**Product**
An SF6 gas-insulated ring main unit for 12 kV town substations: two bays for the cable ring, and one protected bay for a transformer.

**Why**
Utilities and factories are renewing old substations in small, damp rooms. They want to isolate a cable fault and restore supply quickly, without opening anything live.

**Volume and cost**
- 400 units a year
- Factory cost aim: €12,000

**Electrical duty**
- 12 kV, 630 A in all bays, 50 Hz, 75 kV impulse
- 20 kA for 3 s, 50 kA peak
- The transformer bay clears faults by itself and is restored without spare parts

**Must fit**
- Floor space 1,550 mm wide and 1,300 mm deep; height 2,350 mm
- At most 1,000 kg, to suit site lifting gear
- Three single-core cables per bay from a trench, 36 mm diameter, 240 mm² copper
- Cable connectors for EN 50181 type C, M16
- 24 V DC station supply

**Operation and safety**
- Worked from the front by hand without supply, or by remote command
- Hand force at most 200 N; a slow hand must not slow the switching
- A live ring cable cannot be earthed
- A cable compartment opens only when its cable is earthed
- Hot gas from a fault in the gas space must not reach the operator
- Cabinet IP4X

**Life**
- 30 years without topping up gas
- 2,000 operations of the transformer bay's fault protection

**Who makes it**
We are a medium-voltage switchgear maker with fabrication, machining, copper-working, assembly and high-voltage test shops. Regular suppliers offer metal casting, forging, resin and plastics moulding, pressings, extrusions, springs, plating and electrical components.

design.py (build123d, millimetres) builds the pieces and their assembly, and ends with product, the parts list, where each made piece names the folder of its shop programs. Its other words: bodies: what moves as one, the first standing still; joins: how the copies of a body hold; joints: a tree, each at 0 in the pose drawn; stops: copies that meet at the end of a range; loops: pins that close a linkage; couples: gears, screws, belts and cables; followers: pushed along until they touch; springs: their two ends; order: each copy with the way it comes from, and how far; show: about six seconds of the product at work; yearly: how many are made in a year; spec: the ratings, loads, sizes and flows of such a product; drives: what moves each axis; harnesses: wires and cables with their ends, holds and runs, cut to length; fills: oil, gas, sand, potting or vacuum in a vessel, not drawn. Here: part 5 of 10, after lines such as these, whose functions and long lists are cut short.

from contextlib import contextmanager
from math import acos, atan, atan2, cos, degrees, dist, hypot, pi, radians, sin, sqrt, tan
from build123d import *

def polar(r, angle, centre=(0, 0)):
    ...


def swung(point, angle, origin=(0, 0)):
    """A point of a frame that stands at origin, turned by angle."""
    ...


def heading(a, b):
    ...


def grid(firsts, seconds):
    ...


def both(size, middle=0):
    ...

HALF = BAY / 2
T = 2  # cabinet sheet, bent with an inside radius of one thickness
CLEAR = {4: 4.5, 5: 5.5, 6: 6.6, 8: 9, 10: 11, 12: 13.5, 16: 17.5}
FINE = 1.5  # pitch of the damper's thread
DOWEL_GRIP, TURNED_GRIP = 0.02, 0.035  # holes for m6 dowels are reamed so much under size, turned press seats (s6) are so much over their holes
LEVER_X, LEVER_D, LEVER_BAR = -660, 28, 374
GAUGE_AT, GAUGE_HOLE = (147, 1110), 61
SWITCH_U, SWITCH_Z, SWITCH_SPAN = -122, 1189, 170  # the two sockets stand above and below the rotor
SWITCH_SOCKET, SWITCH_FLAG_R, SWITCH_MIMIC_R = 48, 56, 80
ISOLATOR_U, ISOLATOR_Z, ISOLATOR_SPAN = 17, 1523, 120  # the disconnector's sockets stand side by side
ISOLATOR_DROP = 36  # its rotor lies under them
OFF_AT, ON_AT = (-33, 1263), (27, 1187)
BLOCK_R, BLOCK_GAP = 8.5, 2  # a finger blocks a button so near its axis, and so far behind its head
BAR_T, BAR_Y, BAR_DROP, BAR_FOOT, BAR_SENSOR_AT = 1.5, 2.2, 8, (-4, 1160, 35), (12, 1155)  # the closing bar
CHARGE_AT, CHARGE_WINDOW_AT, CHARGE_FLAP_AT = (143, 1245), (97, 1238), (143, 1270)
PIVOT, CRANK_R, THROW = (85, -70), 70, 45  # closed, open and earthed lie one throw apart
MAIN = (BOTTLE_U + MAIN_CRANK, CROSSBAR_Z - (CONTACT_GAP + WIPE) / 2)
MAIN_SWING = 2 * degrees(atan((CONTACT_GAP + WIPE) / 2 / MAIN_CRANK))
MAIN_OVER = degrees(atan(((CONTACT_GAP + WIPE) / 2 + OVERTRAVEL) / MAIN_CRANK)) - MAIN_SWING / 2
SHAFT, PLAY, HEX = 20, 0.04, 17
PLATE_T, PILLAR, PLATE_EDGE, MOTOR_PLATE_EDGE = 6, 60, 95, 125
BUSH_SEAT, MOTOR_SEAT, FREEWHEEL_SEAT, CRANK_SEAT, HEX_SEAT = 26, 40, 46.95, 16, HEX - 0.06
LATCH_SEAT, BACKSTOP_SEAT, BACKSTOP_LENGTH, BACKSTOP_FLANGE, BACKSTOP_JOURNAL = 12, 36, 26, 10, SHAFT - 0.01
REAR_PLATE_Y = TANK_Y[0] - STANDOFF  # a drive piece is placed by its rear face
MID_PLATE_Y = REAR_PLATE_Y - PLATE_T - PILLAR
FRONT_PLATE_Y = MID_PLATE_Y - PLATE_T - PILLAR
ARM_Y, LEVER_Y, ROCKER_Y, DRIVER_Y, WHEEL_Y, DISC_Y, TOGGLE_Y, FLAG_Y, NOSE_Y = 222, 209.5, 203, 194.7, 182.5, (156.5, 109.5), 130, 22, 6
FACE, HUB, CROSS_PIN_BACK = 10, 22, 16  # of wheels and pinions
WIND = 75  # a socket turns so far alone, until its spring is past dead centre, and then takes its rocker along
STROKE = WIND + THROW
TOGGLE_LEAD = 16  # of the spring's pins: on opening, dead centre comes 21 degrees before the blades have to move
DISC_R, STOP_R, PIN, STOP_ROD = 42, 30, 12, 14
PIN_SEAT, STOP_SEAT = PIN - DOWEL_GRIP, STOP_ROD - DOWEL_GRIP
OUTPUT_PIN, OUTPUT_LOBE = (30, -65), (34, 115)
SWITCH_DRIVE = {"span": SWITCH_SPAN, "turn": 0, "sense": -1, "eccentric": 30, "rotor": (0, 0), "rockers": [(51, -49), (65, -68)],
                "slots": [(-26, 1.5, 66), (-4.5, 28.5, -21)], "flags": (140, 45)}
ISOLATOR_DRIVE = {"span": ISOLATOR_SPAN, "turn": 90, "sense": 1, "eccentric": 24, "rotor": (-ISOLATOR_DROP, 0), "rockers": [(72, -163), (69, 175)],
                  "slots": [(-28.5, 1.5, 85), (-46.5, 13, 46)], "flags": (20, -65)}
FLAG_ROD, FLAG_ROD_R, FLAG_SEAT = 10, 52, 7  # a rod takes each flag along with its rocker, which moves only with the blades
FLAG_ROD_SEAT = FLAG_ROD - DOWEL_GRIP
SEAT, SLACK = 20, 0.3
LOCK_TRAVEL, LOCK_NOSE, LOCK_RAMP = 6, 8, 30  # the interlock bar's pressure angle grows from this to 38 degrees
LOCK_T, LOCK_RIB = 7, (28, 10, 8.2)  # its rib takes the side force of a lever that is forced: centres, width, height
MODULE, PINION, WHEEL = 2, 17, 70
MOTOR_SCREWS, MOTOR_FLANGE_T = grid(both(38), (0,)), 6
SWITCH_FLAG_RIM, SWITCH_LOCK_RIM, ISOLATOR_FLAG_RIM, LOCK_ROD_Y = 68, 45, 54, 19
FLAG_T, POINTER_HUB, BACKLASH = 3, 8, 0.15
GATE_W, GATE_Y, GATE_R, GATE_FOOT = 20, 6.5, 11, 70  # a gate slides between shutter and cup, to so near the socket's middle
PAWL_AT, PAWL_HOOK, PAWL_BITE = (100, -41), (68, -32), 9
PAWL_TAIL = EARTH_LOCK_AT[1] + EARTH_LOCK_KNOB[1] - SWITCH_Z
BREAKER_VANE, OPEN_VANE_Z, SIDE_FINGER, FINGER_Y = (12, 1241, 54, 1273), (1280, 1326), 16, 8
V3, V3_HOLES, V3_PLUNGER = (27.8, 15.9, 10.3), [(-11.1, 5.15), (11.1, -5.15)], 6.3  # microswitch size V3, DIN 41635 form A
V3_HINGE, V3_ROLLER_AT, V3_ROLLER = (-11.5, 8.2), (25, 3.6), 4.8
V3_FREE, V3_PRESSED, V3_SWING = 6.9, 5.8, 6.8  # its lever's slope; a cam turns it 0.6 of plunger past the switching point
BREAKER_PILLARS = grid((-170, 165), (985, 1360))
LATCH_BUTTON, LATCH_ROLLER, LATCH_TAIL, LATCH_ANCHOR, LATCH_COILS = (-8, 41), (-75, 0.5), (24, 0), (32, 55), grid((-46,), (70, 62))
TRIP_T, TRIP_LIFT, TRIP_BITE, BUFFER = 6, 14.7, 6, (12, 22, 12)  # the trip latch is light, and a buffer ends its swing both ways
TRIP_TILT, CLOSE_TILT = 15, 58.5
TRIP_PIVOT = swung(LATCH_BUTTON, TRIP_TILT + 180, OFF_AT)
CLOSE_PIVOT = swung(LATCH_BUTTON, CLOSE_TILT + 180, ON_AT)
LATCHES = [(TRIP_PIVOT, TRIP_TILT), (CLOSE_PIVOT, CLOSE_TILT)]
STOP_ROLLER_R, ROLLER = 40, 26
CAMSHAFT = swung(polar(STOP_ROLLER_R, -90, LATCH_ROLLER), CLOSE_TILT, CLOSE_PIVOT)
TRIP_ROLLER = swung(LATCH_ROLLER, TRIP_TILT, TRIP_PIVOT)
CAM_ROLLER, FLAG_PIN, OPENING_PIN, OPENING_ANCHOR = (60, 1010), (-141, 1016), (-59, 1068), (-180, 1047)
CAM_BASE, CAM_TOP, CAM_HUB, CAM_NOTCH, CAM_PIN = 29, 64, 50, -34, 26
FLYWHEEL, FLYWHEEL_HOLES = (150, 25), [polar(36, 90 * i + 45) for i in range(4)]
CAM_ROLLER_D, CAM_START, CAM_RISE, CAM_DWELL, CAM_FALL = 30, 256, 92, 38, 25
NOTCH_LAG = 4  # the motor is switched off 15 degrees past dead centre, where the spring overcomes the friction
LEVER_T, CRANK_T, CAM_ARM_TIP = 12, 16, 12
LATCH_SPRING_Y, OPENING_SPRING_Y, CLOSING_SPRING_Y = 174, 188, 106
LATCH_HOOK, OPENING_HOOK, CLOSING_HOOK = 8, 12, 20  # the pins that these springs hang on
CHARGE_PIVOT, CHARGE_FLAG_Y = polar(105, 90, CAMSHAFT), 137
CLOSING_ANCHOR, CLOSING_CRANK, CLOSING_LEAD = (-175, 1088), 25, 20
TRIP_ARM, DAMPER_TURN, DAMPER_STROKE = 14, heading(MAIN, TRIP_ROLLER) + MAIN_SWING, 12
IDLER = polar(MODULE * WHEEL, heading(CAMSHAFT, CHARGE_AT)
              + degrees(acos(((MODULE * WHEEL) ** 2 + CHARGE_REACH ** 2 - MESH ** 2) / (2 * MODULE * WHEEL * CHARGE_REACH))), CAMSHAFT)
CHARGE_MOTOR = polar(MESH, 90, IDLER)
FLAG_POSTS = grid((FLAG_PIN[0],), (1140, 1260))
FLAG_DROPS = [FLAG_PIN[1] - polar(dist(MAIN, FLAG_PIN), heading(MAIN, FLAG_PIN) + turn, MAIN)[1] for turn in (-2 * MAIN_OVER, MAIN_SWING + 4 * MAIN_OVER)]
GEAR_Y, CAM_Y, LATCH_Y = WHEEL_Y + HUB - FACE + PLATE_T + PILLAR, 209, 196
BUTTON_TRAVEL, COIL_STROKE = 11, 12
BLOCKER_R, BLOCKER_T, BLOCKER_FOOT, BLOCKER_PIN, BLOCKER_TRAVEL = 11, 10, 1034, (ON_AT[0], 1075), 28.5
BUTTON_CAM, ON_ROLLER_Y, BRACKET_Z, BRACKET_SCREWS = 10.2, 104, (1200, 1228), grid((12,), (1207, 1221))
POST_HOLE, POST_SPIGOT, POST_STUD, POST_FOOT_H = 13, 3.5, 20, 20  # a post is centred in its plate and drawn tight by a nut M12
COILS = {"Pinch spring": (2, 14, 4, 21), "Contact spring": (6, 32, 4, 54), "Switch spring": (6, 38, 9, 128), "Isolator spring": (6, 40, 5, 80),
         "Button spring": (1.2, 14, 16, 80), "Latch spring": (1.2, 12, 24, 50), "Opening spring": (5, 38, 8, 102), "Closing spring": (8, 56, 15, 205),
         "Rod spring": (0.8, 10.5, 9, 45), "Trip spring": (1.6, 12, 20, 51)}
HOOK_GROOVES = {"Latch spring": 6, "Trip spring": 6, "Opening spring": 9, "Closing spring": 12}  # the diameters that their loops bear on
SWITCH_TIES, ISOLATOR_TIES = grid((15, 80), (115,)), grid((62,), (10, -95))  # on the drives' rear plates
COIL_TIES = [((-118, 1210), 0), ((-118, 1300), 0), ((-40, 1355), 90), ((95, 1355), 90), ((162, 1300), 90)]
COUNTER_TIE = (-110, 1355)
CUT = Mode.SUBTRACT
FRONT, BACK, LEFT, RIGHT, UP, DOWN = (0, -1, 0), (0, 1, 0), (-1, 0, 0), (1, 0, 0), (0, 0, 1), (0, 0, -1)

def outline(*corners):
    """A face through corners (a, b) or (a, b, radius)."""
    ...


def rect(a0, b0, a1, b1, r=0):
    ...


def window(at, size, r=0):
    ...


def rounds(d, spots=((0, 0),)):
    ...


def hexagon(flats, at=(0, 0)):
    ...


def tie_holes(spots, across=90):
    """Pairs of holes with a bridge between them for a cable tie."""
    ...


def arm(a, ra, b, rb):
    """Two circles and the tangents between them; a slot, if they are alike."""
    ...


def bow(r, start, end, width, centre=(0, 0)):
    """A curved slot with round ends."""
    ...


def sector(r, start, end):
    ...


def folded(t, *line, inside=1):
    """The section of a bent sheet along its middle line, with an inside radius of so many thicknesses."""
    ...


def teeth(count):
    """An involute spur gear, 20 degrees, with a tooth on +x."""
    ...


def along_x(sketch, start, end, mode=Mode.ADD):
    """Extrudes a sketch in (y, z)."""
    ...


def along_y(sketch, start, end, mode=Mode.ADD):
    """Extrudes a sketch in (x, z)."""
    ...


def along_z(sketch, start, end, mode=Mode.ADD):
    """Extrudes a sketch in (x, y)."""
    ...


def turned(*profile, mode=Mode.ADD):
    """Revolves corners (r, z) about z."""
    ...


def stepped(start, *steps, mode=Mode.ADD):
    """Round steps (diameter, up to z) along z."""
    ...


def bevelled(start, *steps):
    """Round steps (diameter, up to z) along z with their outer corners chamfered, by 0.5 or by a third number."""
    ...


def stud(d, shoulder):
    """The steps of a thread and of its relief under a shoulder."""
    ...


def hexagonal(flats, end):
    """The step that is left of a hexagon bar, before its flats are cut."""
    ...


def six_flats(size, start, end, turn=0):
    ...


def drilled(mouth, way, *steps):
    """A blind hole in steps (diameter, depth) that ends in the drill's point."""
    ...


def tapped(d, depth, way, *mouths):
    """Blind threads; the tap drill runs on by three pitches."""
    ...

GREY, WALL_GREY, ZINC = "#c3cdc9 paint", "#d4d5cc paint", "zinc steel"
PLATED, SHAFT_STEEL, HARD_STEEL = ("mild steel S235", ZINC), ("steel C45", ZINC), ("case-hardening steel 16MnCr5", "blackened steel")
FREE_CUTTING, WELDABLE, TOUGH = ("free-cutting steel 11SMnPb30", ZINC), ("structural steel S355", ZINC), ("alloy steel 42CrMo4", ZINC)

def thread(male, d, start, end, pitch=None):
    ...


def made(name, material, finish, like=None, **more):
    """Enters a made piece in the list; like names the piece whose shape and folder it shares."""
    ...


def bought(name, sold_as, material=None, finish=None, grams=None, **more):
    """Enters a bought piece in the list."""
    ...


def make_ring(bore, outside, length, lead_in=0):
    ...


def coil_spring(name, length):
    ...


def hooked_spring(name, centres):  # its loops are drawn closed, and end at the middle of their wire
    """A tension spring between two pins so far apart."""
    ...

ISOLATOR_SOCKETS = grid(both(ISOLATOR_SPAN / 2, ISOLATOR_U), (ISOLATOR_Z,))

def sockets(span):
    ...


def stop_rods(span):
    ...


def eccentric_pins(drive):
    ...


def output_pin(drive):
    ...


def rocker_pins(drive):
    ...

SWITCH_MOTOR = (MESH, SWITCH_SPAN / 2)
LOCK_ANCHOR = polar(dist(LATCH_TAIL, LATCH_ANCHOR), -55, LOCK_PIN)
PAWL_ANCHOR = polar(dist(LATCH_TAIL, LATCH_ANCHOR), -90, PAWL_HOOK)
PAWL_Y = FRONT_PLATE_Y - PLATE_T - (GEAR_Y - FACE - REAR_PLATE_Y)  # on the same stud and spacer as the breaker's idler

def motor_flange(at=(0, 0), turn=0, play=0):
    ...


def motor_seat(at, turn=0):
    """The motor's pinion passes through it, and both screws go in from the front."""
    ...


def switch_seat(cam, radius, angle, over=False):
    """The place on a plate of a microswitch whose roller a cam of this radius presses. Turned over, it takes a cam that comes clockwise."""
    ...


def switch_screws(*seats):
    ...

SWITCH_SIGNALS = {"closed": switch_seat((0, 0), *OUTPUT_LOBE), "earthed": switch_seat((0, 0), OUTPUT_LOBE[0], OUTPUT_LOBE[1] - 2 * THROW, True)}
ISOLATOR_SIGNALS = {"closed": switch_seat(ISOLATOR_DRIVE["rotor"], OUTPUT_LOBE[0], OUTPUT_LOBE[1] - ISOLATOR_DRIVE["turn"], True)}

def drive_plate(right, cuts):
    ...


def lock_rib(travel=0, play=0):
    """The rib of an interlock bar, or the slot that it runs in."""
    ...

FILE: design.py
def shaft_seats(drive, front):
    """Seats of the bushes and stop rods, and the ways of the flag rods; in the front plate also the slot of the interlock bar."""
    span, slots = drive["span"], [lock_rib(LOCK_TRAVEL, SLACK)] if front else []
    slots += [bow(FLAG_ROD_R, *both(THROW / 2, angle + drive["sense"] * THROW / 2), FLAG_ROD + 2, at) for angle, at in zip(drive["flags"], sockets(span))]
    return rounds(BUSH_SEAT, sockets(span)) + rounds(STOP_ROD + 0.1 if front else STOP_SEAT, stop_rods(span)) + slots


@made("Switch rear plate", *PLATED)
def make_switch_rear_plate():
    return drive_plate(PLATE_EDGE, rounds(BUSH_SEAT) + rounds(3, switch_screws(*SWITCH_SIGNALS.values())) + tie_holes(SWITCH_TIES))


@made("Switch middle plate", *PLATED)
def make_switch_middle_plate():
    return drive_plate(MOTOR_PLATE_EDGE, shaft_seats(SWITCH_DRIVE, False) + motor_seat(SWITCH_MOTOR, 90))


@made("Switch front plate", *PLATED)
def make_switch_front_plate():
    return drive_plate(MOTOR_PLATE_EDGE, shaft_seats(SWITCH_DRIVE, True) + [motor_flange(SWITCH_MOTOR, 90, 1)] + rounds(POST_HOLE, [PAWL_AT]) + rounds(6, [PAWL_ANCHOR]))


@made("Isolator rear plate", *PLATED)
def make_isolator_rear_plate():
    return drive_plate(PLATE_EDGE, rounds(BUSH_SEAT, [ISOLATOR_DRIVE["rotor"]]) + rounds(3, switch_screws(*ISOLATOR_SIGNALS.values())) + tie_holes(ISOLATOR_TIES, 0))


@made("Isolator middle plate", *PLATED)
def make_isolator_middle_plate():
    return drive_plate(PLATE_EDGE, shaft_seats(ISOLATOR_DRIVE, False))


@made("Isolator front plate", *PLATED)
def make_isolator_front_plate():
    return drive_plate(PLATE_EDGE, shaft_seats(ISOLATOR_DRIVE, True) + rounds(6, [LOCK_ANCHOR]))


@made("Pillar", *FREE_CUTTING, threads=[thread(True, 8, -2.5, -20), thread(False, 8, PILLAR, PILLAR - 16)])
def make_pillar():
    with BuildPart() as part:
        bevelled(-20, *stud(8, 0), hexagonal(14, PILLAR))
        six_flats(14, 0, PILLAR)
        tapped(8, 16, DOWN, (0, 0, PILLAR))
    return part.part


CUP_Y = FLAG_Y - FLAG_T - SLACK


@made("Socket shaft", *WELDABLE)
@made("Isolator shaft", *WELDABLE, like="Socket shaft")
def make_socket_shaft():
    with BuildPart() as part:
        bevelled(0, (SHAFT - PLAY, ROCKER_Y - NOSE_Y, 1))
        six_flats(HEX, ROCKER_Y - CUP_Y, ROCKER_Y - NOSE_Y, 90)
        along_y(rounds(6, [(0, ROCKER_Y - DRIVER_Y + LEVER_T / 2), (0, ROCKER_Y - PAWL_Y + FACE / 2)]), -SHAFT, SHAFT, CUT)
    return part.part


def eccentric_disc(throw):
    """Carries the spring's pin, with a curved slot for the stop rod and a notch for the interlock bar."""
    apex = (DISC_R - LOCK_TRAVEL + LOCK_NOSE - LOCK_NOSE / cos(radians(LOCK_RAMP)), 0)
    notch = [swung(corner, -STROKE / 2) for corner in (apex, *[polar(20, flank, apex) for flank in both(90 - LOCK_RAMP)])]
    with BuildPart() as part:
        along_z(rounds(2 * DISC_R), *both(PLATE_T / 2))
        along_z(rounds(SHAFT) + rounds(PIN_SEAT, [polar(throw, TOGGLE_LEAD)]) + [bow(STOP_R, *both(STROKE / 2, 180), STOP_ROD + 0.2)], *both(PLATE_T / 2), CUT)
        along_z(outline((*notch[0], 3), *notch[1:]), *both(PLATE_T / 2), CUT)
    return part.part


@made("Switch eccentric", *WELDABLE)
def make_switch_eccentric():
    return eccentric_disc(SWITCH_DRIVE["eccentric"])


@made("Isolator eccentric", *WELDABLE)
def make_isolator_eccentric():
    return eccentric_disc(ISOLATOR_DRIVE["eccentric"])


EYE, EYE_NECK = 11, 14


def spring_guide(d, length, bore=0):
    """An eye about y, a seat for the spring, and a rod or sleeve along z."""
    with BuildPart() as part:
        bevelled(EYE_NECK, (40, SEAT), (d, length, 1))
        turned((0, -EYE), (EYE, -EYE, EYE - 1), (EYE, EYE_NECK), (0, EYE_NECK))
        along_y(rounds(PIN + 0.1), -20, 20, CUT)
        if bore:
            drilled((0, 0, length), DOWN, (bore, length - EYE_NECK))
    return part.part


@made("Switch spring rod", *SHAFT_STEEL)
def make_switch_spring_rod():
    return spring_guide(13.9, 118)


@made("Isolator spring rod", *SHAFT_STEEL)
def make_isolator_spring_rod():
    return spring_guide(13.9, 76)


@made("Spring sleeve", *SHAFT_STEEL)
def make_spring_sleeve():
    return spring_guide(23, 64, 14)


@made("Switch spring", "spring steel", "blackened steel")
def make_switch_spring():  # 1460 N at dead centre; after friction it draws the blades out with 22 N m and more (out of earth 19), against a drag of 15.5
    return coil_spring("Switch spring", dist(*eccentric_pins(SWITCH_DRIVE)) - 2 * SEAT)


@made("Isolator spring", "spring steel", "blackened steel")
def make_isolator_spring():  # 1850 N at dead centre; after friction it moves the blades in their contacts with 18.5 N m and more, against a drag of 15.5
    return coil_spring("Isolator spring", dist(*eccentric_pins(ISOLATOR_DRIVE)) - 2 * SEAT)


@made("Gear wheel", *SHAFT_STEEL)
def make_gear_wheel():  # runs loose, and turns its socket shaft by the driving pin; also the breaker's idler
    rod = SWITCH_DRIVE["flags"][0] + 90 - STROKE / 2
    with BuildPart() as part:
        along_z(teeth(WHEEL), 0, FACE)
        along_z(rounds(SHAFT) + rounds(PIN + 0.1, [(STOP_R, 0)]) + [bow(STOP_R, *both(STROKE / 2, 180), STOP_ROD + 2)], 0, FACE, CUT)
        along_z(bow(FLAG_ROD_R, rod, rod + WIND, FLAG_ROD + 2), 0, FACE, CUT)
    return part.part


@made("Driver arm", *SHAFT_STEEL)
def make_driver_arm():
    with BuildPart() as part:
        along_z(outline((-18, -18, 14), (STOP_R + 12, -18, 12), (STOP_R + 12, 18, 12), (-18, 18, 14)), 0, LEVER_T)
        along_z(rounds(SHAFT) + rounds(PIN_SEAT, [(STOP_R, 0)]), 0, LEVER_T, CUT)
        along_y(rounds(6, [(0, LEVER_T / 2)]), -18, 18, CUT)
    return part.part


@made("Pinion", *SHAFT_STEEL)
def make_pinion():
    with BuildPart() as part:
        along_z(teeth(PINION), 0, FACE)
        turned((0, FACE), (12, FACE), (12, HUB, -0.5), (0, HUB))
        along_z(rounds(12), 0, HUB, CUT)
        along_y(rounds(4, [(0, CROSS_PIN_BACK)]), -12, 12, CUT)
    return part.part


MOTOR = "planetary gear motor 56 mm, 24 V, 30 rpm, 10 N m, with oval flange, two-way overrunning clutch and pinion shaft of 17 teeth, module 2"


@bought("Motor case", MOTOR, "steel", "black paint", 1500)
def make_motor_case():
    with BuildPart() as part:
        stepped(-2, (MOTOR_SEAT - 0.1, 0), (56, 55), (52, 130))
        along_z(motor_flange(), 0, MOTOR_FLANGE_T)
        along_z(rounds(CLEAR[6], MOTOR_SCREWS) + rounds(12.05), -2, 10, CUT)
    return part.part


@bought("Motor shaft", MOTOR, "steel", "steel", 180)
def make_motor_shaft():  # its clutch lets a spring or the lever run it ahead of the motor
    with BuildPart() as part:
        stepped(-12, (11.98, 10))
        along_z(teeth(PINION), -34.5, -12)
    return part.part


def rocker(drive, k):
    """Loose on its socket shaft: one slot ends its throw on the stop rod, the other gives the driving pin its lost motion."""
    pin, rod, outward = polar(*drive["rockers"][k]), polar(FLAG_ROD_R, drive["flags"][k]), (90, -90)[k]
    stop, driver = outward - drive["sense"] * THROW / 2, outward + 180 - drive["sense"] * THROW / 2
    with BuildPart() as part:
        along_z(arm((0, 0), DISC_R + 2, pin, 12), 0, 8)
        along_z(arm((0, 0), STOP_R, rod, 12), 0, 8)
        along_z(rounds(FLAG_ROD_SEAT, [rod]), 0, 8, CUT)
        along_z(rounds(SHAFT) + rounds(PIN_SEAT, [pin]) + [bow(STOP_R, *both(THROW / 2, stop), STOP_ROD + 0.2), bow(STOP_R, *both(WIND / 2, driver), PIN + 0.2)], 0, 8, CUT)
    return part.part


@made("Switch rocker", *SHAFT_STEEL)
def make_switch_rocker():
    return rocker(SWITCH_DRIVE, 0)


@made("Switch earthing rocker", *SHAFT_STEEL)
def make_switch_earthing_rocker():
    return rocker(SWITCH_DRIVE, 1)


@made("Isolator rocker", *SHAFT_STEEL)
def make_isolator_rocker():
    return rocker(ISOLATOR_DRIVE, 0)


@made("Isolator earthing rocker", *SHAFT_STEEL)
def make_isolator_earthing_rocker():
    return rocker(ISOLATOR_DRIVE, 1)


def floating_lever(drive):
    """Hardened, since the rockers' pins slide in its greased slots."""
    pivot = output_pin(drive)
    slots = [(polar(start, way, pin), polar(end, way, pin)) for pin, (start, end, way) in zip(rocker_pins(drive), drive["slots"])]
    with BuildPart() as part:
        along_z(Face(outline(pivot, slots[0][1], *slots[1][::drive["sense"]]).outer_wire().offset_2d(16)), 0, PLATE_T)
        along_z(rounds(PIN + 0.1, [pivot]) + [arm(start, PIN / 2 + 0.05, end, PIN / 2 + 0.05) for start, end in slots], 0, PLATE_T, CUT)
    return part.part


@made("Switch floating lever", *TOUGH)
def make_switch_floating_lever():
    return floating_lever(SWITCH_DRIVE)


@made("Isolator floating lever", *TOUGH)
def make_isolator_floating_lever():
    return floating_lever(ISOLATOR_DRIVE)


@made("Output arm", *TOUGH)
def make_output_arm():  # its tail works the auxiliary switches
    with BuildPart() as part:
        along_z(arm((0, 0), 18, polar(*OUTPUT_PIN), 12), 0, LEVER_T)
        along_z(arm((0, 0), 18, polar(OUTPUT_LOBE[0] - 12, OUTPUT_LOBE[1]), 12), 0, LEVER_T)
        along_z([hexagon(HEX_SEAT)] + rounds(PIN_SEAT, [polar(*OUTPUT_PIN)]), 0, LEVER_T, CUT)
    return part.part


def interlock_bar(span):
    """Lies in the notch of one eccentric or the other, so that only one shaft at a time leaves the open position."""
    end = (span - 2 * DISC_R + LOCK_TRAVEL) / 2 - LOCK_NOSE - SLACK
    with BuildPart() as part:
        along_z(arm((0, -end), LOCK_NOSE, (0, end), LOCK_NOSE), 0, LOCK_T)
        along_z(lock_rib(), LOCK_T, LOCK_T + LOCK_RIB[2])
        Hole(3)
    return part.part


LOCK_THREAD = [thread(False, 6, 0, LOCK_T + LOCK_RIB[2])]


@made("Switch interlock bar", *SHAFT_STEEL, threads=LOCK_THREAD)
def make_switch_interlock_bar():
    return interlock_bar(SWITCH_SPAN)


@made("Isolator interlock bar", *SHAFT_STEEL, threads=LOCK_THREAD)
def make_isolator_interlock_bar():
    return interlock_bar(ISOLATOR_SPAN)


def hook_groove(spring, d, at, head=None):
    """The steps of a pin that ends beyond a groove for a spring's hook."""
    half = COILS[spring][0] / 2 + 0.5
    return (d, at - half), (HOOK_GROOVES[spring], at + half), (head or d, at + half + 3)


HOOK_OUT = LATCH_Y - LEVER_T - LATCH_SPRING_Y


@made("Guide screw", *FREE_CUTTING, threads=[thread(True, 6, -1.5, -10)])
def make_guide_screw():  # keeps the interlock bar's rib in its slot
    with BuildPart() as part:
        bevelled(-10, *stud(6, 0), hexagonal(17, 4), *hook_groove("Latch spring", LATCH_HOOK, HOOK_OUT - 0.2))
        six_flats(17, 0, 4)
    return part.part


@made("Lock disc", *SHAFT_STEEL)
def make_lock_disc():  # pinned on the earthing shaft; its step meets the pawl, which rides on its rim once it has been lifted
    step = -STROKE / 2
    with BuildPart() as part:
        for face in (*rounds(36), sector(DISC_R, step, step + STROKE + 6), sector(DISC_R - PAWL_BITE, step - 15, step)):
            along_z(face, 0, LEVER_T)
        Hole(SHAFT / 2)
        along_y(rounds(6, [(0, LEVER_T / 2)]), -18, 18, CUT)
    return part.part


@made("Earthing pawl", *SHAFT_STEEL)
def make_earthing_pawl():  # props the earthing shaft until the lock is freed; it arches over the flag rod, and a forced lever presses it in
    (a, b), tail, nose = PAWL_AT, PAWL_TAIL - 12, DISC_R - PAWL_BITE - SWITCH_SPAN / 2
    with BuildPart() as part:
        along_z(outline((1, nose), (13, nose, 2), (24, b + 2, 6), (56, b + 2, 20), (a - 20, b - 16, 10), (a - 14, tail, 5), (a, tail, 5), (a, b - 20, 3),
                        (a + 20, b - 20, 16), (a + 20, b + 20, 16), (14, b + 18, 10), (1, b + 2, 4)), 0, FACE)
        along_z(rounds(SHAFT, [PAWL_AT]) + rounds(6, [PAWL_HOOK]), 0, FACE, CUT)
    return part.part


@made("Pawl post", *FREE_CUTTING)
def make_pawl_post():
    return spring_pin("Latch spring", LATCH_HOOK, FRONT_PLATE_Y - PLATE_T - PAWL_Y + FACE + HOOK_OUT, 6, PLATE_T)


@made("Socket cup", *FREE_CUTTING)
def make_socket_cup():  # leads the lever onto the shaft's hexagon
    with BuildPart() as part:
        turned((0, 0), (25, 0, -0.5), (25, 8, -0.5), (17, 8), (LEVER_D / 2 + 0.5, 5.5), (LEVER_D / 2 + 0.5, 2), (0, 2))
        along_z(hexagon(HEX_SEAT), 0, 2, CUT)
    return part.part


FLAG_ROD_KNURL = (1, 8)


@made("Flag rod", *SHAFT_STEEL)
def make_flag_rod():  # knurled where it sits in its rocker
    with BuildPart() as part:
        bevelled(0, (FLAG_ROD, ROCKER_Y - FLAG_Y), (FLAG_SEAT + PLAY, ROCKER_Y - FLAG_Y + FLAG_T, 0.2))
    return part.part


def flag(rod_angle, *vanes):
    """Loose round its socket shaft, and tight on its flag rod."""
    rod = polar(FLAG_ROD_R, rod_angle)
    with BuildPart() as part:
        along_z(arm((0, 0), 18, rod, 8), 0, FLAG_T)
        for vane in vanes:
            along_z(vane, 0, FLAG_T)
        along_z(rounds(SHAFT + 0.2) + rounds(FLAG_SEAT, [rod]), 0, FLAG_T, CUT)
    return part.part


@made("Switch flag", "steel DC01", "#a3123a paint")
def make_switch_flag():  # shows in its two windows while the switch is closed
    return flag(SWITCH_DRIVE["flags"][0], sector(SWITCH_FLAG_RIM, 159, 201), arm((0, 0), 5, (SWITCH_MIMIC_R + 6, 0), 4))


@made("Earthing flag", "steel DC01", "#2c8040 paint")
def make_earthing_flag():  # its short vane keeps the locking rod down until the cable is earthed
    return flag(SWITCH_DRIVE["flags"][1], sector(SWITCH_FLAG_RIM, 159, 201), sector(SWITCH_LOCK_RIM, -105, -55), arm((0, 0), 5, polar(SWITCH_MIMIC_R + 6, THROW), 4))


@made("Isolator flag", "steel DC01", "#2c8040 paint")
def make_isolator_flag():
    return flag(ISOLATOR_DRIVE["flags"][0], sector(ISOLATOR_FLAG_RIM, -109, -60))


@made("Branch earthing flag", "steel DC01", "#c2c018 paint")
def make_branch_earthing_flag():
    return flag(ISOLATOR_DRIVE["flags"][1], sector(ISOLATOR_FLAG_RIM, 71, 120), sector(ISOLATOR_FLAG_RIM, 149, 190))


def pointer(k, *stroke):
    """Bonded behind its flag and set by the flag rod; its end draws the blade in the mimic window. The two pass each other in two planes."""
    rod, level = polar(FLAG_ROD_R, ISOLATOR_DRIVE["flags"][k]), k * POINTER_HUB / 2
    with BuildPart() as part:
        along_z(arm((0, 0), 14, rod, 8), 0, POINTER_HUB)
        along_z(arm((0, 0), 9, stroke[0], 2.5), level, level + FLAG_T)
        for start, end in zip(stroke, stroke[1:]):
            along_z(arm(start, 2, end, 2), level, level + FLAG_T)
        along_z(rounds(SHAFT + 0.5) + rounds(FLAG_ROD + SLACK, [rod]), 0, POINTER_HUB, CUT)
    return part.part


@made("Disconnector pointer", "PA12", "black plastic")
def make_disconnector_pointer():  # upright in the window while the disconnector is closed
    return pointer(0, *[(a - ISOLATOR_DROP, -ISOLATOR_SPAN / 2) for a in (14, -10)])


@made("Earthing pointer", "PA12", "black plastic")
def make_earthing_pointer():  # leads from the branch to the earth sign when it is earthed
    return pointer(1, *[swung((a - ISOLATOR_DROP, b + ISOLATOR_SPAN / 2), -THROW) for a, b in ((0, -14), (0, 0), (-10, 0))])


# ---------------------------------------------------------------- stored-energy drive of the breaker
LATCH_ANCHORS = [swung(LATCH_ANCHOR, tilt, pivot) for pivot, tilt in LATCHES]
COIL_SCREWS = [swung((a, reach), tilt, pivot) for (pivot, tilt), (middle, reach) in zip(LATCHES, LATCH_COILS) for a in both(14, middle)]


def breaker_plate(cuts):
    """Its notch passes the gauge, so that the drive comes off a filled tank."""
    with BuildPart() as part:
        along_z(rect(-194, 965, 182, 1378, 8), 0, PLATE_T)
        along_z(arm(GAUGE_AT, 34, (HALF, GAUGE_AT[1]), 34), 0, PLATE_T, CUT)
        along_z(rounds(CLEAR[8], BREAKER_PILLARS) + rounds(BUSH_SEAT, [CAMSHAFT]) + rounds(LATCH_SEAT, [TRIP_PIVOT]) + rounds(10, [CLOSE_PIVOT]) + cuts, 0, PLATE_T, CUT)
    return part.part


BREAKER_SIGNAL = switch_seat(CAM_ROLLER, CAM_ARM_TIP, heading(MAIN, CAM_ROLLER), True)
CHARGE_SIGNAL = switch_seat(CAMSHAFT, CAM_HUB / 2, CAM_NOTCH + NOTCH_LAG)


@made("Breaker rear plate", *PLATED)
def make_breaker_rear_plate():
    return breaker_plate(rounds(BUSH_SEAT, [MAIN, CHARGE_AT]) + rounds(POST_HOLE, [IDLER, OPENING_ANCHOR, LATCH_ANCHORS[0]]) + rounds(6, [OFF_AT, ON_AT, LATCH_ANCHORS[1], BLOCKER_PIN])
                         + rounds(3, switch_screws(BREAKER_SIGNAL)) + motor_seat(CHARGE_MOTOR))


@made("Breaker front plate", *WELDABLE)
def make_breaker_front_plate():
    start = heading(MAIN, FLAG_PIN)
    return breaker_plate([motor_flange(CHARGE_MOTOR, play=1)] + rounds(BACKSTOP_SEAT, [CHARGE_AT]) + rounds(10, [OFF_AT, ON_AT]) + rounds(POST_HOLE, [CLOSING_ANCHOR]) + rounds(CLEAR[5], COIL_SCREWS)
                         + rounds(CLEAR[8], FLAG_POSTS) + rounds(6, [CHARGE_PIVOT]) + rounds(5, BRACKET_SCREWS) + rounds(3, switch_screws(CHARGE_SIGNAL))
                         + [bow(dist(MAIN, FLAG_PIN), start - MAIN_OVER, start + MAIN_SWING + 2 * MAIN_OVER, 15, MAIN)]
                         + [hole for at, across in COIL_TIES for hole in tie_holes([at], across)] + tie_holes([COUNTER_TIE]))


LEVER_SEAT = 10 - DOWEL_GRIP


@made("Main lever", *TOUGH)
def make_main_lever():  # the tip of its cam arm works the breaker's auxiliary switch
    ends, hub = [(u - MAIN[0], z - MAIN[1]) for u, z in (TRIP_ROLLER, CAM_ROLLER, FLAG_PIN, OPENING_PIN)], 22
    with BuildPart() as part:
        for end, root, tip in zip(ends, (TRIP_ARM, hub, hub), (TRIP_ARM, CAM_ARM_TIP, 15)):
            along_z(arm((0, 0), root, end, tip), 0, LEVER_T)
        fillet([edge for edge in part.edges().filter_by(Axis.Z) if hub + 0.5 < hypot(edge.center().X, edge.center().Y) < 2 * hub], 10)
        along_z([hexagon(HEX_SEAT)] + rounds(CRANK_SEAT, ends[:1]) + rounds(LEVER_SEAT, ends[1::2]) + rounds(PIN_SEAT, ends[2:3]), 0, LEVER_T, CUT)
    return part.part


ROLLER_SEAT = (10.01, 15, 31)  # diameter (m6), from and to


@made("Roller stud", "alloy steel 42CrMo4", "blackened steel")
def make_roller_stud(stock=0):  # hardened and ground; 100 MPa at rest, and 350 under the 4.3 kN with which the roller drops on the latch
    d, start, end = ROLLER_SEAT
    with BuildPart() as part:
        bevelled(-LEVER_T, (CRANK_SEAT + TURNED_GRIP + 2 * stock, 0, 0.5 + stock), (22, start - 3), (15, start), (d + 2 * stock, end, 0.5 + stock))
    return part.part


@made("Flag pin", *TOUGH)
def make_flag_pin():
    with BuildPart() as part:
        bevelled(0, (PIN_SEAT + TURNED_GRIP, LEVER_T), (13, ARM_Y - FLAG_Y - 1), (9.8, ARM_Y - FLAG_Y + 6))
    return part.part


def spring_pin(spring, d, hook, hole, deep, head=None):
    """Pressed into a hole up to its shoulder."""
    with BuildPart() as part:
        bevelled(-deep, (hole + min(TURNED_GRIP, hole / 200), 0), *hook_groove(spring, d, hook, head))
    return part.part


POST_END, POST_THREAD = (-POST_STUD, *stud(12, -POST_SPIGOT), (POST_HOLE - 2 * PLAY, 0)), [thread(True, 12, -PLATE_T, -POST_STUD)]


def spring_post(spring, d, hook, size):
    """Its wide foot takes the spring's moment."""
    with BuildPart() as part:
        bevelled(*POST_END, hexagonal(size, POST_FOOT_H), *hook_groove(spring, d, hook))
        six_flats(size, 0, POST_FOOT_H)
    return part.part


@made("Latch pin", *FREE_CUTTING)
def make_latch_pin():
    return spring_pin("Latch spring", LATCH_HOOK, HOOK_OUT, 6, PLATE_T)


@made("Latch post", *FREE_CUTTING)
def make_latch_post():
    return spring_pin("Latch spring", LATCH_HOOK, REAR_PLATE_Y - PLATE_T - LATCH_SPRING_Y, 6, PLATE_T)


@made("Opening pin", *SHAFT_STEEL)
def make_opening_pin():
    return spring_pin("Opening spring", OPENING_HOOK, ARM_Y - LEVER_T - OPENING_SPRING_Y, LEVER_SEAT, LEVER_T)


@made("Crank pin", *SHAFT_STEEL)
def make_crank_pin():  # turns in the spring's loop, which its head keeps on
    return spring_pin("Closing spring", CLOSING_HOOK, CRANK_Y - CRANK_T - CLOSING_SPRING_Y, CRANK_SEAT, CRANK_T, head=25)


@made("Opening post", *FREE_CUTTING, threads=POST_THREAD)
def make_opening_post():
    return spring_post("Opening spring", OPENING_HOOK, REAR_PLATE_Y - PLATE_T - OPENING_SPRING_Y, 19)


BUFFER_SEAT = both(BUFFER[2] / 2, REAR_PLATE_Y - PLATE_T - LATCH_Y + LEVER_T - TRIP_T / 2)


@made("Trip post", *FREE_CUTTING, threads=POST_THREAD)
def make_trip_post():  # carries the trip latch's buffer and its spring
    with BuildPart() as part:
        bevelled(*POST_END, hexagonal(19, POST_FOOT_H), (16, BUFFER_SEAT[0]), (BUFFER[0], BUFFER_SEAT[1]),
                 *hook_groove("Trip spring", LATCH_HOOK, REAR_PLATE_Y - PLATE_T - LATCH_SPRING_Y))
        six_flats(19, 0, POST_FOOT_H)
    return part.part


@bought("Latch buffer", "buffer ring 12 x 22 x 12, FKM 80 Shore A, rebound under 10%", "rubber FKM", "black rubber", 6)
def make_latch_buffer():
    bore, outside, length = BUFFER
    return make_ring(bore + PLAY, outside, length)


@made("Closing post", *FREE_CUTTING, threads=POST_THREAD)
def make_closing_post():
    return spring_post("Closing spring", CLOSING_HOOK, MID_PLATE_Y - PLATE_T - CLOSING_SPRING_Y, 27)


DAMPER = "hydraulic shock absorber M14 x 1.5, stroke 12, 30 J, with end stop, return spring and lock nut"
DAMPER_AXIS, DAMPER_SEAT = (0, REAR_PLATE_Y - PLATE_T - ARM_Y + LEVER_T / 2), (8, 24)


def damper_thread(male, start, end):
    return [thread(male, 14, *[(0, y, DAMPER_AXIS[1]) for y in (start, end)], FINE)]


@made("Damper block", *PLATED, threads=damper_thread(False, *DAMPER_SEAT))
def make_damper_block():
    with BuildPart() as part:
        along_y(rect(-15, 0, 15, 25), *DAMPER_SEAT)
        along_y(rounds(14, [DAMPER_AXIS]), *DAMPER_SEAT, CUT)
    return part.part


@bought("Damper", DAMPER, "steel", "blackened steel", 58, threads=damper_thread(True, 3, DAMPER_SEAT[1]))
def make_damper():  # takes the 19 J of the opening breaker; its thread sets the contact gap
    with BuildPart() as part:
        along_y(rounds(12, [DAMPER_AXIS]), 0, 3)
        along_y(rounds(14, [DAMPER_AXIS]), 3, 70)
        along_y(hexagon(17, DAMPER_AXIS), DAMPER_SEAT[1], DAMPER_SEAT[1] + 5)
        along_y(rounds(4.9, [DAMPER_AXIS]), 0, 30, CUT)
    return part.part


@bought("Damper rod", DAMPER, "stainless steel", "stainless steel", 4)
def make_damper_rod():
    with BuildPart() as part:
        turned((0, -15), (2.4, -15), (2.4, DAMPER_STROKE, 2), (0, DAMPER_STROKE))
    return part.part


CRANK_Y, CAMSHAFT_END = 153.5, GEAR_Y + 2
FLYWHEEL_SEAT = (-FLYWHEEL[1] - 1, -1)


@made("Camshaft", *SHAFT_STEEL)
def make_camshaft():
    end = CAMSHAFT_END
    with BuildPart() as part:
        bevelled(FLYWHEEL_SEAT[0], (SHAFT + 0.02, 14), (SHAFT - PLAY, end - CRANK_Y + CRANK_T))
        six_flats(HEX, *FLYWHEEL_SEAT)
        tapped(8, 21, UP, (0, 0, FLYWHEEL_SEAT[0]))
        along_y(rounds(6, [(0, end - CAM_Y + CAM_PIN)]), -SHAFT, SHAFT, CUT)
        with Locations(Pos(0, 0, end - CRANK_Y + CRANK_T / 2) * Rot(0, 0, CLOSING_LEAD) * Rot(90, 0, 0)):
            Hole(3)
    return part.part


@made("Flywheel", *PLATED)
def make_flywheel(broached=True):  # 0.009 kg m2: the contacts meet at 0.4 to 0.5 m/s, and what is left over goes back into the closing spring
    d, thick = FLYWHEEL
    with BuildPart() as part:
        along_z(rounds(d), 0, thick)
        along_z([hexagon(HEX_SEAT)] * broached + rounds(30, FLYWHEEL_HOLES), 0, thick, CUT)
    return part.part


CAM_LENGTH, CAM_NOTCH_DEEP, CAM_FILLET = CAM_Y - MID_PLATE_Y - 3.3, 7, 1


def cam_flank(share):
    """Where the roller touches after this share of the rise: quick across the contact gap, and slow against the contact springs."""
    lift, phase = CAM_TOP - CAM_BASE, pi * share ** 0.75
    centre, angle = CAM_BASE + CAM_ROLLER_D / 2 + lift * (1 - cos(phase)) / 2, CAM_START - CAM_RISE * share
    slope = share and lift / 2 * sin(phase) * 0.75 * phase / share / radians(CAM_RISE)
    return polar(CAM_ROLLER_D / 2, angle + 180 + degrees(atan(slope / centre)), polar(centre, angle))


@made("Closing cam", *HARD_STEEL)
def make_closing_cam():  # drawn charged; it presses down the roller below it and then falls away behind it, and the notch in its hub stops the motor
    rise, tip = [cam_flank(i / 14) for i in range(15)], CAM_START - CAM_RISE - CAM_DWELL
    drop, heel = polar(CAM_TOP, tip), polar(CAM_BASE, tip - CAM_FALL)
    with BuildPart() as part:
        along_z(Face(Wire([Edge.make_spline([Vector(*p) for p in rise], [Vector(*polar(1, a - 90)) for a in (CAM_START, CAM_START - CAM_RISE)]),
                           Edge.make_three_point_arc(rise[-1], polar(CAM_TOP, tip + CAM_DWELL / 2), drop),
                           Edge.make_line(drop, heel), Edge.make_three_point_arc(heel, polar(CAM_BASE, 0), rise[0])])), 0, LEVER_T)
        fillet(part.edges().filter_by(Axis.Z).sort_by_distance((*heel, LEVER_T / 2))[0], CAM_ROLLER_D / 2)
        turned((0, 0), (CAM_HUB / 2 + 2, 0), (CAM_HUB / 2 + 2, LEVER_T), (CAM_HUB / 2, LEVER_T, CAM_FILLET), (CAM_HUB / 2, CAM_LENGTH), (0, CAM_LENGTH))
        along_z(rounds(16, [polar(CAM_HUB / 2 + 5, CAM_NOTCH)]), CAM_LENGTH - CAM_NOTCH_DEEP, CAM_LENGTH, CUT)
        along_z(rounds(SHAFT) + rounds(LEVER_SEAT, [polar(STOP_ROLLER_R, CLOSE_TILT + 90)]), 0, CAM_LENGTH, CUT)
        along_y(rounds(6, [(0, CAM_PIN)]), *both(CAM_HUB / 2), CUT)
    return part.part


@made("Closing crank", *SHAFT_STEEL)
def make_closing_crank():
    with BuildPart() as part:
        along_z(rect(-18, -18, CLOSING_CRANK + 16, 18, 14), 0, CRANK_T)
        along_z(rounds(SHAFT) + rounds(CRANK_SEAT, [(CLOSING_CRANK, 0)]), 0, CRANK_T, CUT)
        along_y(rounds(6, [(0, CRANK_T / 2)]), -18, 18, CUT)
    return part.part


@made("Charging wheel", *SHAFT_STEEL)
def make_charging_wheel():
    with BuildPart() as part:
        along_z(teeth(WHEEL), 0, FACE)
        Hole(FREEWHEEL_SEAT / 2)
    return part.part


@bought("Freewheel", "sprag freewheel bearing 20 x 47 x 14, 50 N m", "bearing steel", "steel", 110)
def make_freewheel():
    return make_ring(SHAFT, 47, 14)


@made("Idler stud", *SHAFT_STEEL, threads=POST_THREAD)
def make_idler_stud():
    length = GEAR_Y - REAR_PLATE_Y + 0.3
    with BuildPart() as part:
        bevelled(*POST_END, (SHAFT - PLAY, length), hexagonal(24, length + 8))
        six_flats(24, length, length + 8)
    return part.part

@made("Idler spacer", "brass C360", "brass")
def make_idler_spacer():
    with BuildPart() as part:
        revolve(Plane.XZ * rect(10.25, 0, 16, GEAR_Y - FACE - REAR_PLATE_Y, -0.5), Axis.Z)
    return part.part


CHARGING_COLLAR = GEAR_Y - REAR_PLATE_Y + PLATE_T + 3.3, GEAR_Y - MID_PLATE_Y - BACKSTOP_FLANGE - SLACK
COLLAR_ROOT, NOSE_SEAT_Y, TOLERANCE_RING = 0.6, 50, (16, 18, 16)
NOSE_BORE = (TOLERANCE_RING[1], TOLERANCE_RING[2] + 3)


@made("Charging shaft", *SHAFT_STEEL)
def make_charging_shaft(stock=0):  # hardened, and ground to h6 where it runs in the backstop
    with BuildPart() as part:
        bevelled(0, (11.98, HUB), (SHAFT - PLAY, CHARGING_COLLAR[0]), (25, CHARGING_COLLAR[1]), (BACKSTOP_JOURNAL + 2 * stock, GEAR_Y - NOSE_SEAT_Y, 1 + stock),
                 (TOLERANCE_RING[0], GEAR_Y - NOSE_SEAT_Y + TOLERANCE_RING[2]))
        fillet([part.edges().filter_by(GeomType.CIRCLE).filter_by_position(Axis.Z, *both(0.01, z)).sort_by(SortBy.RADIUS)[0] for z in CHARGING_COLLAR], COLLAR_ROOT - stock)
        along_y(rounds(4, [(0, CROSS_PIN_BACK)]), -12, 12, CUT)
    return part.part


@made("Backstop housing", *SHAFT_STEEL)
def make_backstop_housing():  # backs the drawn cup over its whole length
    with BuildPart() as part:
        bevelled(0, (42, BACKSTOP_FLANGE), (BACKSTOP_SEAT + 0.05, BACKSTOP_FLANGE + PLATE_T, 0.2), (BACKSTOP_SEAT - 1, BACKSTOP_LENGTH))
        Hole(BUSH_SEAT / 2)
    return part.part


@bought("Tolerance ring", "tolerance ring 16 x 18 x 16, slips at 13 N m", "stainless spring steel 301", "stainless steel", 2)
def make_tolerance_ring():  # drawn without its waves
    bore, outside, length = TOLERANCE_RING
    return make_ring(bore - TURNED_GRIP, outside + TURNED_GRIP, length)


@made("Charging nose", *SHAFT_STEEL)
def make_charging_nose():  # charging takes 6 N m; the nose slips if the lever is forced on against the latch, or backward
    with BuildPart() as part:
        bevelled(0, (26, NOSE_SEAT_Y - FLAG_Y), (SHAFT, NOSE_SEAT_Y - NOSE_Y, 1))
        six_flats(HEX, NOSE_SEAT_Y - FLAG_Y, NOSE_SEAT_Y - NOSE_Y)
        drilled((0, 0, 0), UP, NOSE_BORE)
    return part.part


@made("Latch", *HARD_STEEL)
def make_latch():  # hooks over the cam's roller; button and coil push its finger aside. One stage, without a half-shaft
    face = LATCH_ROLLER[0] - ROLLER / 2
    with BuildPart() as part:
        along_z(outline((face, -5, 0.5), (face, 15, 5), (-45, 15, 10), (-14, -13, 8), (12, -13, 6), (18, -7, 5), (30, -7, 5), (30, 7, 5), (8, 10, 5), (8, 66, 3), (-4, 66, 3),
                        (-4, 16, 5), (-30, 22, 20), (-50, 29, 10), (face - 24, 29, 3), (face - 24, 22, 3), (face - 4, -5, 2)), 0, LEVER_T)
        along_z(rounds(12) + rounds(6, [LATCH_TAIL]), 0, LEVER_T, CUT)
    return part.part


@made("Trip latch", *HARD_STEEL)
def make_trip_latch():  # its finger and its horn straddle the buffer, so that it neither flies up nor bounces. One stage, without a half-shaft
    face, throat, tip = LATCH_ROLLER[0] - CAM_ROLLER_D / 2, CAM_ROLLER_D / 2 + 2, LATCH_COILS[0][1] + 4
    lean = heading((0, 0), LATCH_ANCHOR) - 90 + degrees(acos(BUFFER[1] / 2 / hypot(*LATCH_ANCHOR)))
    horn = [(*swung(corner, lean), r) for corner, r in (((24, -12), 2), ((67, -6), 2), ((67, 0), 2), ((16.6, 0), 3))]
    with BuildPart() as part:
        along_z(outline((face, -TRIP_BITE, 0.5), (face, throat, 6), (-58, throat, 14), (-10, -12, 6), (8, -12, 6), (16, -7, 4), (31, -7, 5), (31, 5, 4), *horn,
                        (4.7, tip, 2), (-3, tip, 2), (-3, 11, 6), (-52, throat + 15, 20), (face - 2, throat + 15, 10), (face - 21, 20, 3), (face - 21, 15, 3), (face - 4, -TRIP_BITE, 2)), 0, TRIP_T)
        along_z(rounds(12) + rounds(6, [LATCH_TAIL]), 0, TRIP_T, CUT)
    return part.part


def latch_shaft(thick):
    seat = REAR_PLATE_Y - LATCH_Y + LEVER_T
    with BuildPart() as part:
        bevelled(0, (9.95, PLATE_T + 0.2), (16, seat - thick), (12 + TURNED_GRIP, seat), (11.8, PLATE_T + PILLAR - 0.2, 0.2), (9.95, PILLAR + 2 * PLATE_T))
    return part.part


@made("Latch shaft", *SHAFT_STEEL)
def make_latch_shaft():
    return latch_shaft(LEVER_T)


@made("Trip shaft", *TOUGH)
def make_trip_shaft():
    return latch_shaft(TRIP_T)


@made("Trip spring", "spring steel", "steel")
def make_trip_spring():  # pulls with 36 N, and 53 with the latch lifted
    return hooked_spring("Trip spring", dist(LATCH_TAIL, LATCH_ANCHOR))


def keyhole_neck():
    return arm((ON_AT[0], ON_AT[1] - 0.15), 3.1, (ON_AT[0], ON_AT[1] - BLOCKER_TRAVEL + 4), 3.1)


# The open breaker's main lever holds the wide end of this keyhole round the On button's rod.
# With the breaker closed it drops, and its neck stands behind the rod's shoulder
@made("On blocker", *PLATED)
def make_on_blocker(necked=True):
    (u, z), (_, pin) = ON_AT, BLOCKER_PIN
    with BuildPart() as part:
        along_z(arm((u, BLOCKER_FOOT), BLOCKER_R, ON_AT, BLOCKER_R), 0, BLOCKER_T)
        along_z([arm((u, z - BLOCKER_TRAVEL + 4), 5.5, (u, z - BLOCKER_TRAVEL), 5.5), arm((u, pin + 1), 5.2, (u, pin - BLOCKER_TRAVEL + 0.2), 5.2)], 0, BLOCKER_T, CUT)
        if necked:
            along_z(keyhole_neck(), 0, BLOCKER_T, CUT)
    return part.part


@made("Blocker pin", *FREE_CUTTING)
def make_blocker_pin():
    with BuildPart() as part:
        bevelled(-PLATE_T, (6.03, 0), (10, BLOCKER_T + 0.4), (16, BLOCKER_T + 3.4))
    return part.part


# While On is held in, this switch keeps the charging motor off, so that one push closes the breaker only once
ON_ROLLER = swung(V3_ROLLER_AT, V3_FREE - V3_PRESSED, V3_HINGE)
ON_SIGNAL_AT = (ON_ROLLER_Y - ON_ROLLER[0], ON_AT[1] + BUTTON_CAM + V3_ROLLER / 2 + ON_ROLLER[1])


@made("Switch bracket", "steel DC01", ZINC)
def make_switch_bracket():
    (y, z), u, foot = ON_SIGNAL_AT, ON_AT[0] + (V3[2] + FLAG_T) / 2, MID_PLATE_Y - PLATE_T - FLAG_T / 2
    with BuildPart() as part:
        along_z(folded(FLAG_T, (BRACKET_SCREWS[0][0] - 9, foot), (u, foot), (u, y - 18)), *BRACKET_Z)
        along_y(rounds(CLEAR[5], BRACKET_SCREWS), *both(FLAG_T, foot), CUT)
        along_x(rounds(3, [(y + a, z - b) for a, b in V3_HOLES]), *both(FLAG_T, u), CUT)
    return part.part


@made("Latch spring", "spring steel", "steel")
def make_latch_spring():  # pulls with 9 N
    return hooked_spring("Latch spring", dist(LATCH_TAIL, LATCH_ANCHOR))


@made("Opening spring", "spring steel", "blackened steel")
def make_opening_spring():  # pulls with 770 N closed; open, its 260 N hold the contacts apart with 17 N m, against 9 N m from the gas on their bellows
    return hooked_spring("Opening spring", dist(OPENING_PIN, OPENING_ANCHOR))


CLOSING_PIN = polar(CLOSING_CRANK, CLOSING_LEAD, CAMSHAFT)


@made("Closing spring", "spring steel", "blackened steel")
def make_closing_spring():  # pulls with 1850 N charged, and has given 56 J at the latch; contact and opening springs take 32 J, friction 13 J
    return hooked_spring("Closing spring", dist(CLOSING_PIN, CLOSING_ANCHOR))


RELEASE_SHOULDER, RELEASE_THREAD = 56, (58.5, 75)


@made("Release rod", *SHAFT_STEEL, threads=[thread(True, 8, *RELEASE_THREAD)])
def make_release_rod():  # its cone turns the latch
    (relief, tip), cone = RELEASE_THREAD, MID_PLATE_Y - LATCH_Y + LEVER_T
    with BuildPart() as part:
        turned((0, -65), (2.95, -65, -0.3), (2.95, BUTTON_TRAVEL - PILLAR), (4, BUTTON_TRAVEL - PILLAR), (4, cone), (12.5, cone + BUTTON_TRAVEL), (12.5, 0),
               (4.95, 0), (4.95, RELEASE_SHOULDER, -0.3), (3, RELEASE_SHOULDER), (3, relief), (4, relief), (4, tip, -1), (0, tip))
    return part.part


@made("Button spring", "spring steel", "steel")
def make_button_spring():  # 19 N at rest, 26 N pressed
    return coil_spring("Button spring", RELEASE_SHOULDER - PLATE_T)


def breaker_button(finger_y):
    """Its head reaches back through the panel, to just before the finger that enters its neck and blocks it."""
    head = MID_PLATE_Y - RELEASE_SHOULDER - finger_y + BLOCK_GAP
    with BuildPart() as part:
        turned((0, 0), (7.5, 0, -0.5), (7.5, 7), (BUTTON_CAM, 10.5), (BUTTON_CAM, head - 8), (6, head - 8), (6, head), (12, head), (12, 132, 2), (0, 132))
        tapped(8, 21, UP, (0, 0, 0))
    return part.part


@made("Off button", "acetal (POM)", "#b83a58 plastic", threads=[thread(False, 8, 0, 21)])
def make_off_button():
    return breaker_button(GATE_Y - FLAG_T / 2)


@made("On button", "acetal (POM)", "#2f7f68 plastic", threads=[thread(False, 8, 0, 21)])
def make_on_button():
    return breaker_button(BAR_Y)


COIL, COIL_BODY = "release solenoid 24 V 200 W short duty, stroke 12, 80 N, with return spring", (44, 32, 40)


@bought("Release coil", COIL, "steel and copper", ZINC, 390, threads=[thread(False, 5, (a, 0, 0), (a, 0, -8)) for a in both(14)])
def make_release_coil():  # 39 N at 70% of its voltage; the trip latch, with 1190 N on its hook, needs 30 N
    with BuildPart() as part:
        along_z(window((0, 0), COIL_BODY, 2), -COIL_BODY[2], 0)
        along_z(rounds(5, grid(both(14), (0,))), -8, 0, CUT)
        along_x(rounds(8.1, [(0, -24)]), -22, 22, CUT)
    return part.part


@bought("Coil plunger", COIL, "steel", "steel", 35)
def make_coil_plunger():
    with BuildPart() as part:
        along_x(rounds(8, [(0, -24)]), -22 - COIL_STROKE, 41.8)
        for start in (-24 - COIL_STROKE, 22):
            along_x(rounds(12, [(0, -24)]), start, start + 2)
    return part.part


@made("Flag post", *FREE_CUTTING, threads=[thread(True, 8, -2.5, -16)])
def make_flag_post():  # its spigot carries the flag, free under the head of a bolt
    length = MID_PLATE_Y - PLATE_T - FLAG_Y - 0.2
    with BuildPart() as part:
        bevelled(-16, *stud(8, 0), hexagonal(14, length), (10, length + FLAG_T + 0.4, 0.2))
        six_flats(14, 0, length)
        tapped(6, 14, DOWN, (0, 0, length + FLAG_T + 0.4))
    return part.part


@made("Charge flag post", *FREE_CUTTING)
def make_charge_flag_post():  # its bolt goes right through into the plate
    length = MID_PLATE_Y - PLATE_T - CHARGE_FLAG_Y - 0.2
    with BuildPart() as part:
        bevelled(0, (14, length), (10, length + T + 0.4, 0.2))
        Hole(CLEAR[6] / 2)
    return part.part


CHARGE_FLAG_TURN = heading(CHARGE_PIVOT, CHARGE_WINDOW_AT)


@made("Charge flag", "steel DC01", ZINC)
def make_charge_flag():  # the crank pin runs in its slot, and swings its vane into the window when the spring is charged
    way, reach, vane = heading(CHARGE_PIVOT, CLOSING_PIN) - CHARGE_FLAG_TURN, dist(CHARGE_PIVOT, CAMSHAFT), dist(CHARGE_PIVOT, CHARGE_WINDOW_AT)
    near, far, rise = *[polar(r, way) for r in both(CLOSING_CRANK + 1, reach)], CHARGE_FLAG_Y - FLAG_Y - 2 * T
    with BuildPart() as part:
        along_z(arm((0, 0), 13, far, 15), 0, T)
        along_y(folded(T, (0, T / 2), (vane - 11, T / 2), (vane - 11, rise), (vane + 11, rise)), -11, 11)
        along_z(rounds(10.2) + [arm(near, CLOSING_HOOK / 2 + 0.15, far, CLOSING_HOOK / 2 + 0.15)], 0, T, CUT)
    return part.part


@made("Open vane", "aluminium 5052-H32", "#2c8040 paint")
def make_open_vane():  # drops into the window with the breaker's flag, as the red vane leaves it
    with BuildPart() as part:
        along_z(rect(BREAKER_VANE[0], OPEN_VANE_Z[0], BREAKER_VANE[2], OPEN_VANE_Z[1], 2), 0, 1)
    return part.part


@made("Breaker flag", "aluminium 5052-H32", "#a3123a paint")
def make_breaker_flag():  # shows red while the breaker is closed, when its fingers keep the lever out of both sockets of the disconnector
    u, (v0, low, v1, high), knee, lift = FLAG_PIN[0], BREAKER_VANE, ISOLATOR_Z - 46, FLAG_Y - FINGER_Y
    beside = ISOLATOR_SOCKETS[1][0] - GATE_R
    with BuildPart() as part:
        along_z(outline((u - 14, 1003, 4), (u + 14, 1003, 4), (u + 14, 1308), (-91, 1308), (-91, 1293), (-62, 1293), (-62, 1308), (42, 1308), (42, high), (v0, high),
                        (v0, low), (v1, low), (beside, high), (beside, 1328), (u - 14, 1328, 4)), 0, FLAG_T)
        for span, top in ((both(GATE_W / 2, ISOLATOR_SOCKETS[0][0]), ISOLATOR_Z - GATE_R - 0.5), ((beside - SIDE_FINGER, beside), ISOLATOR_Z)):
            along_x(folded(FLAG_T, (1320, FLAG_T / 2), (knee - lift, FLAG_T / 2), (knee, lift), (top, lift)), *span)
        along_z([arm((u, z + FLAG_DROPS[0]), 5.1, (u, z + FLAG_DROPS[1]), 5.1) for _, z in FLAG_POSTS] + [arm((u - 3, FLAG_PIN[1]), 5, (u + 2, FLAG_PIN[1]), 5)], 0, FLAG_T, CUT)
    return part.part
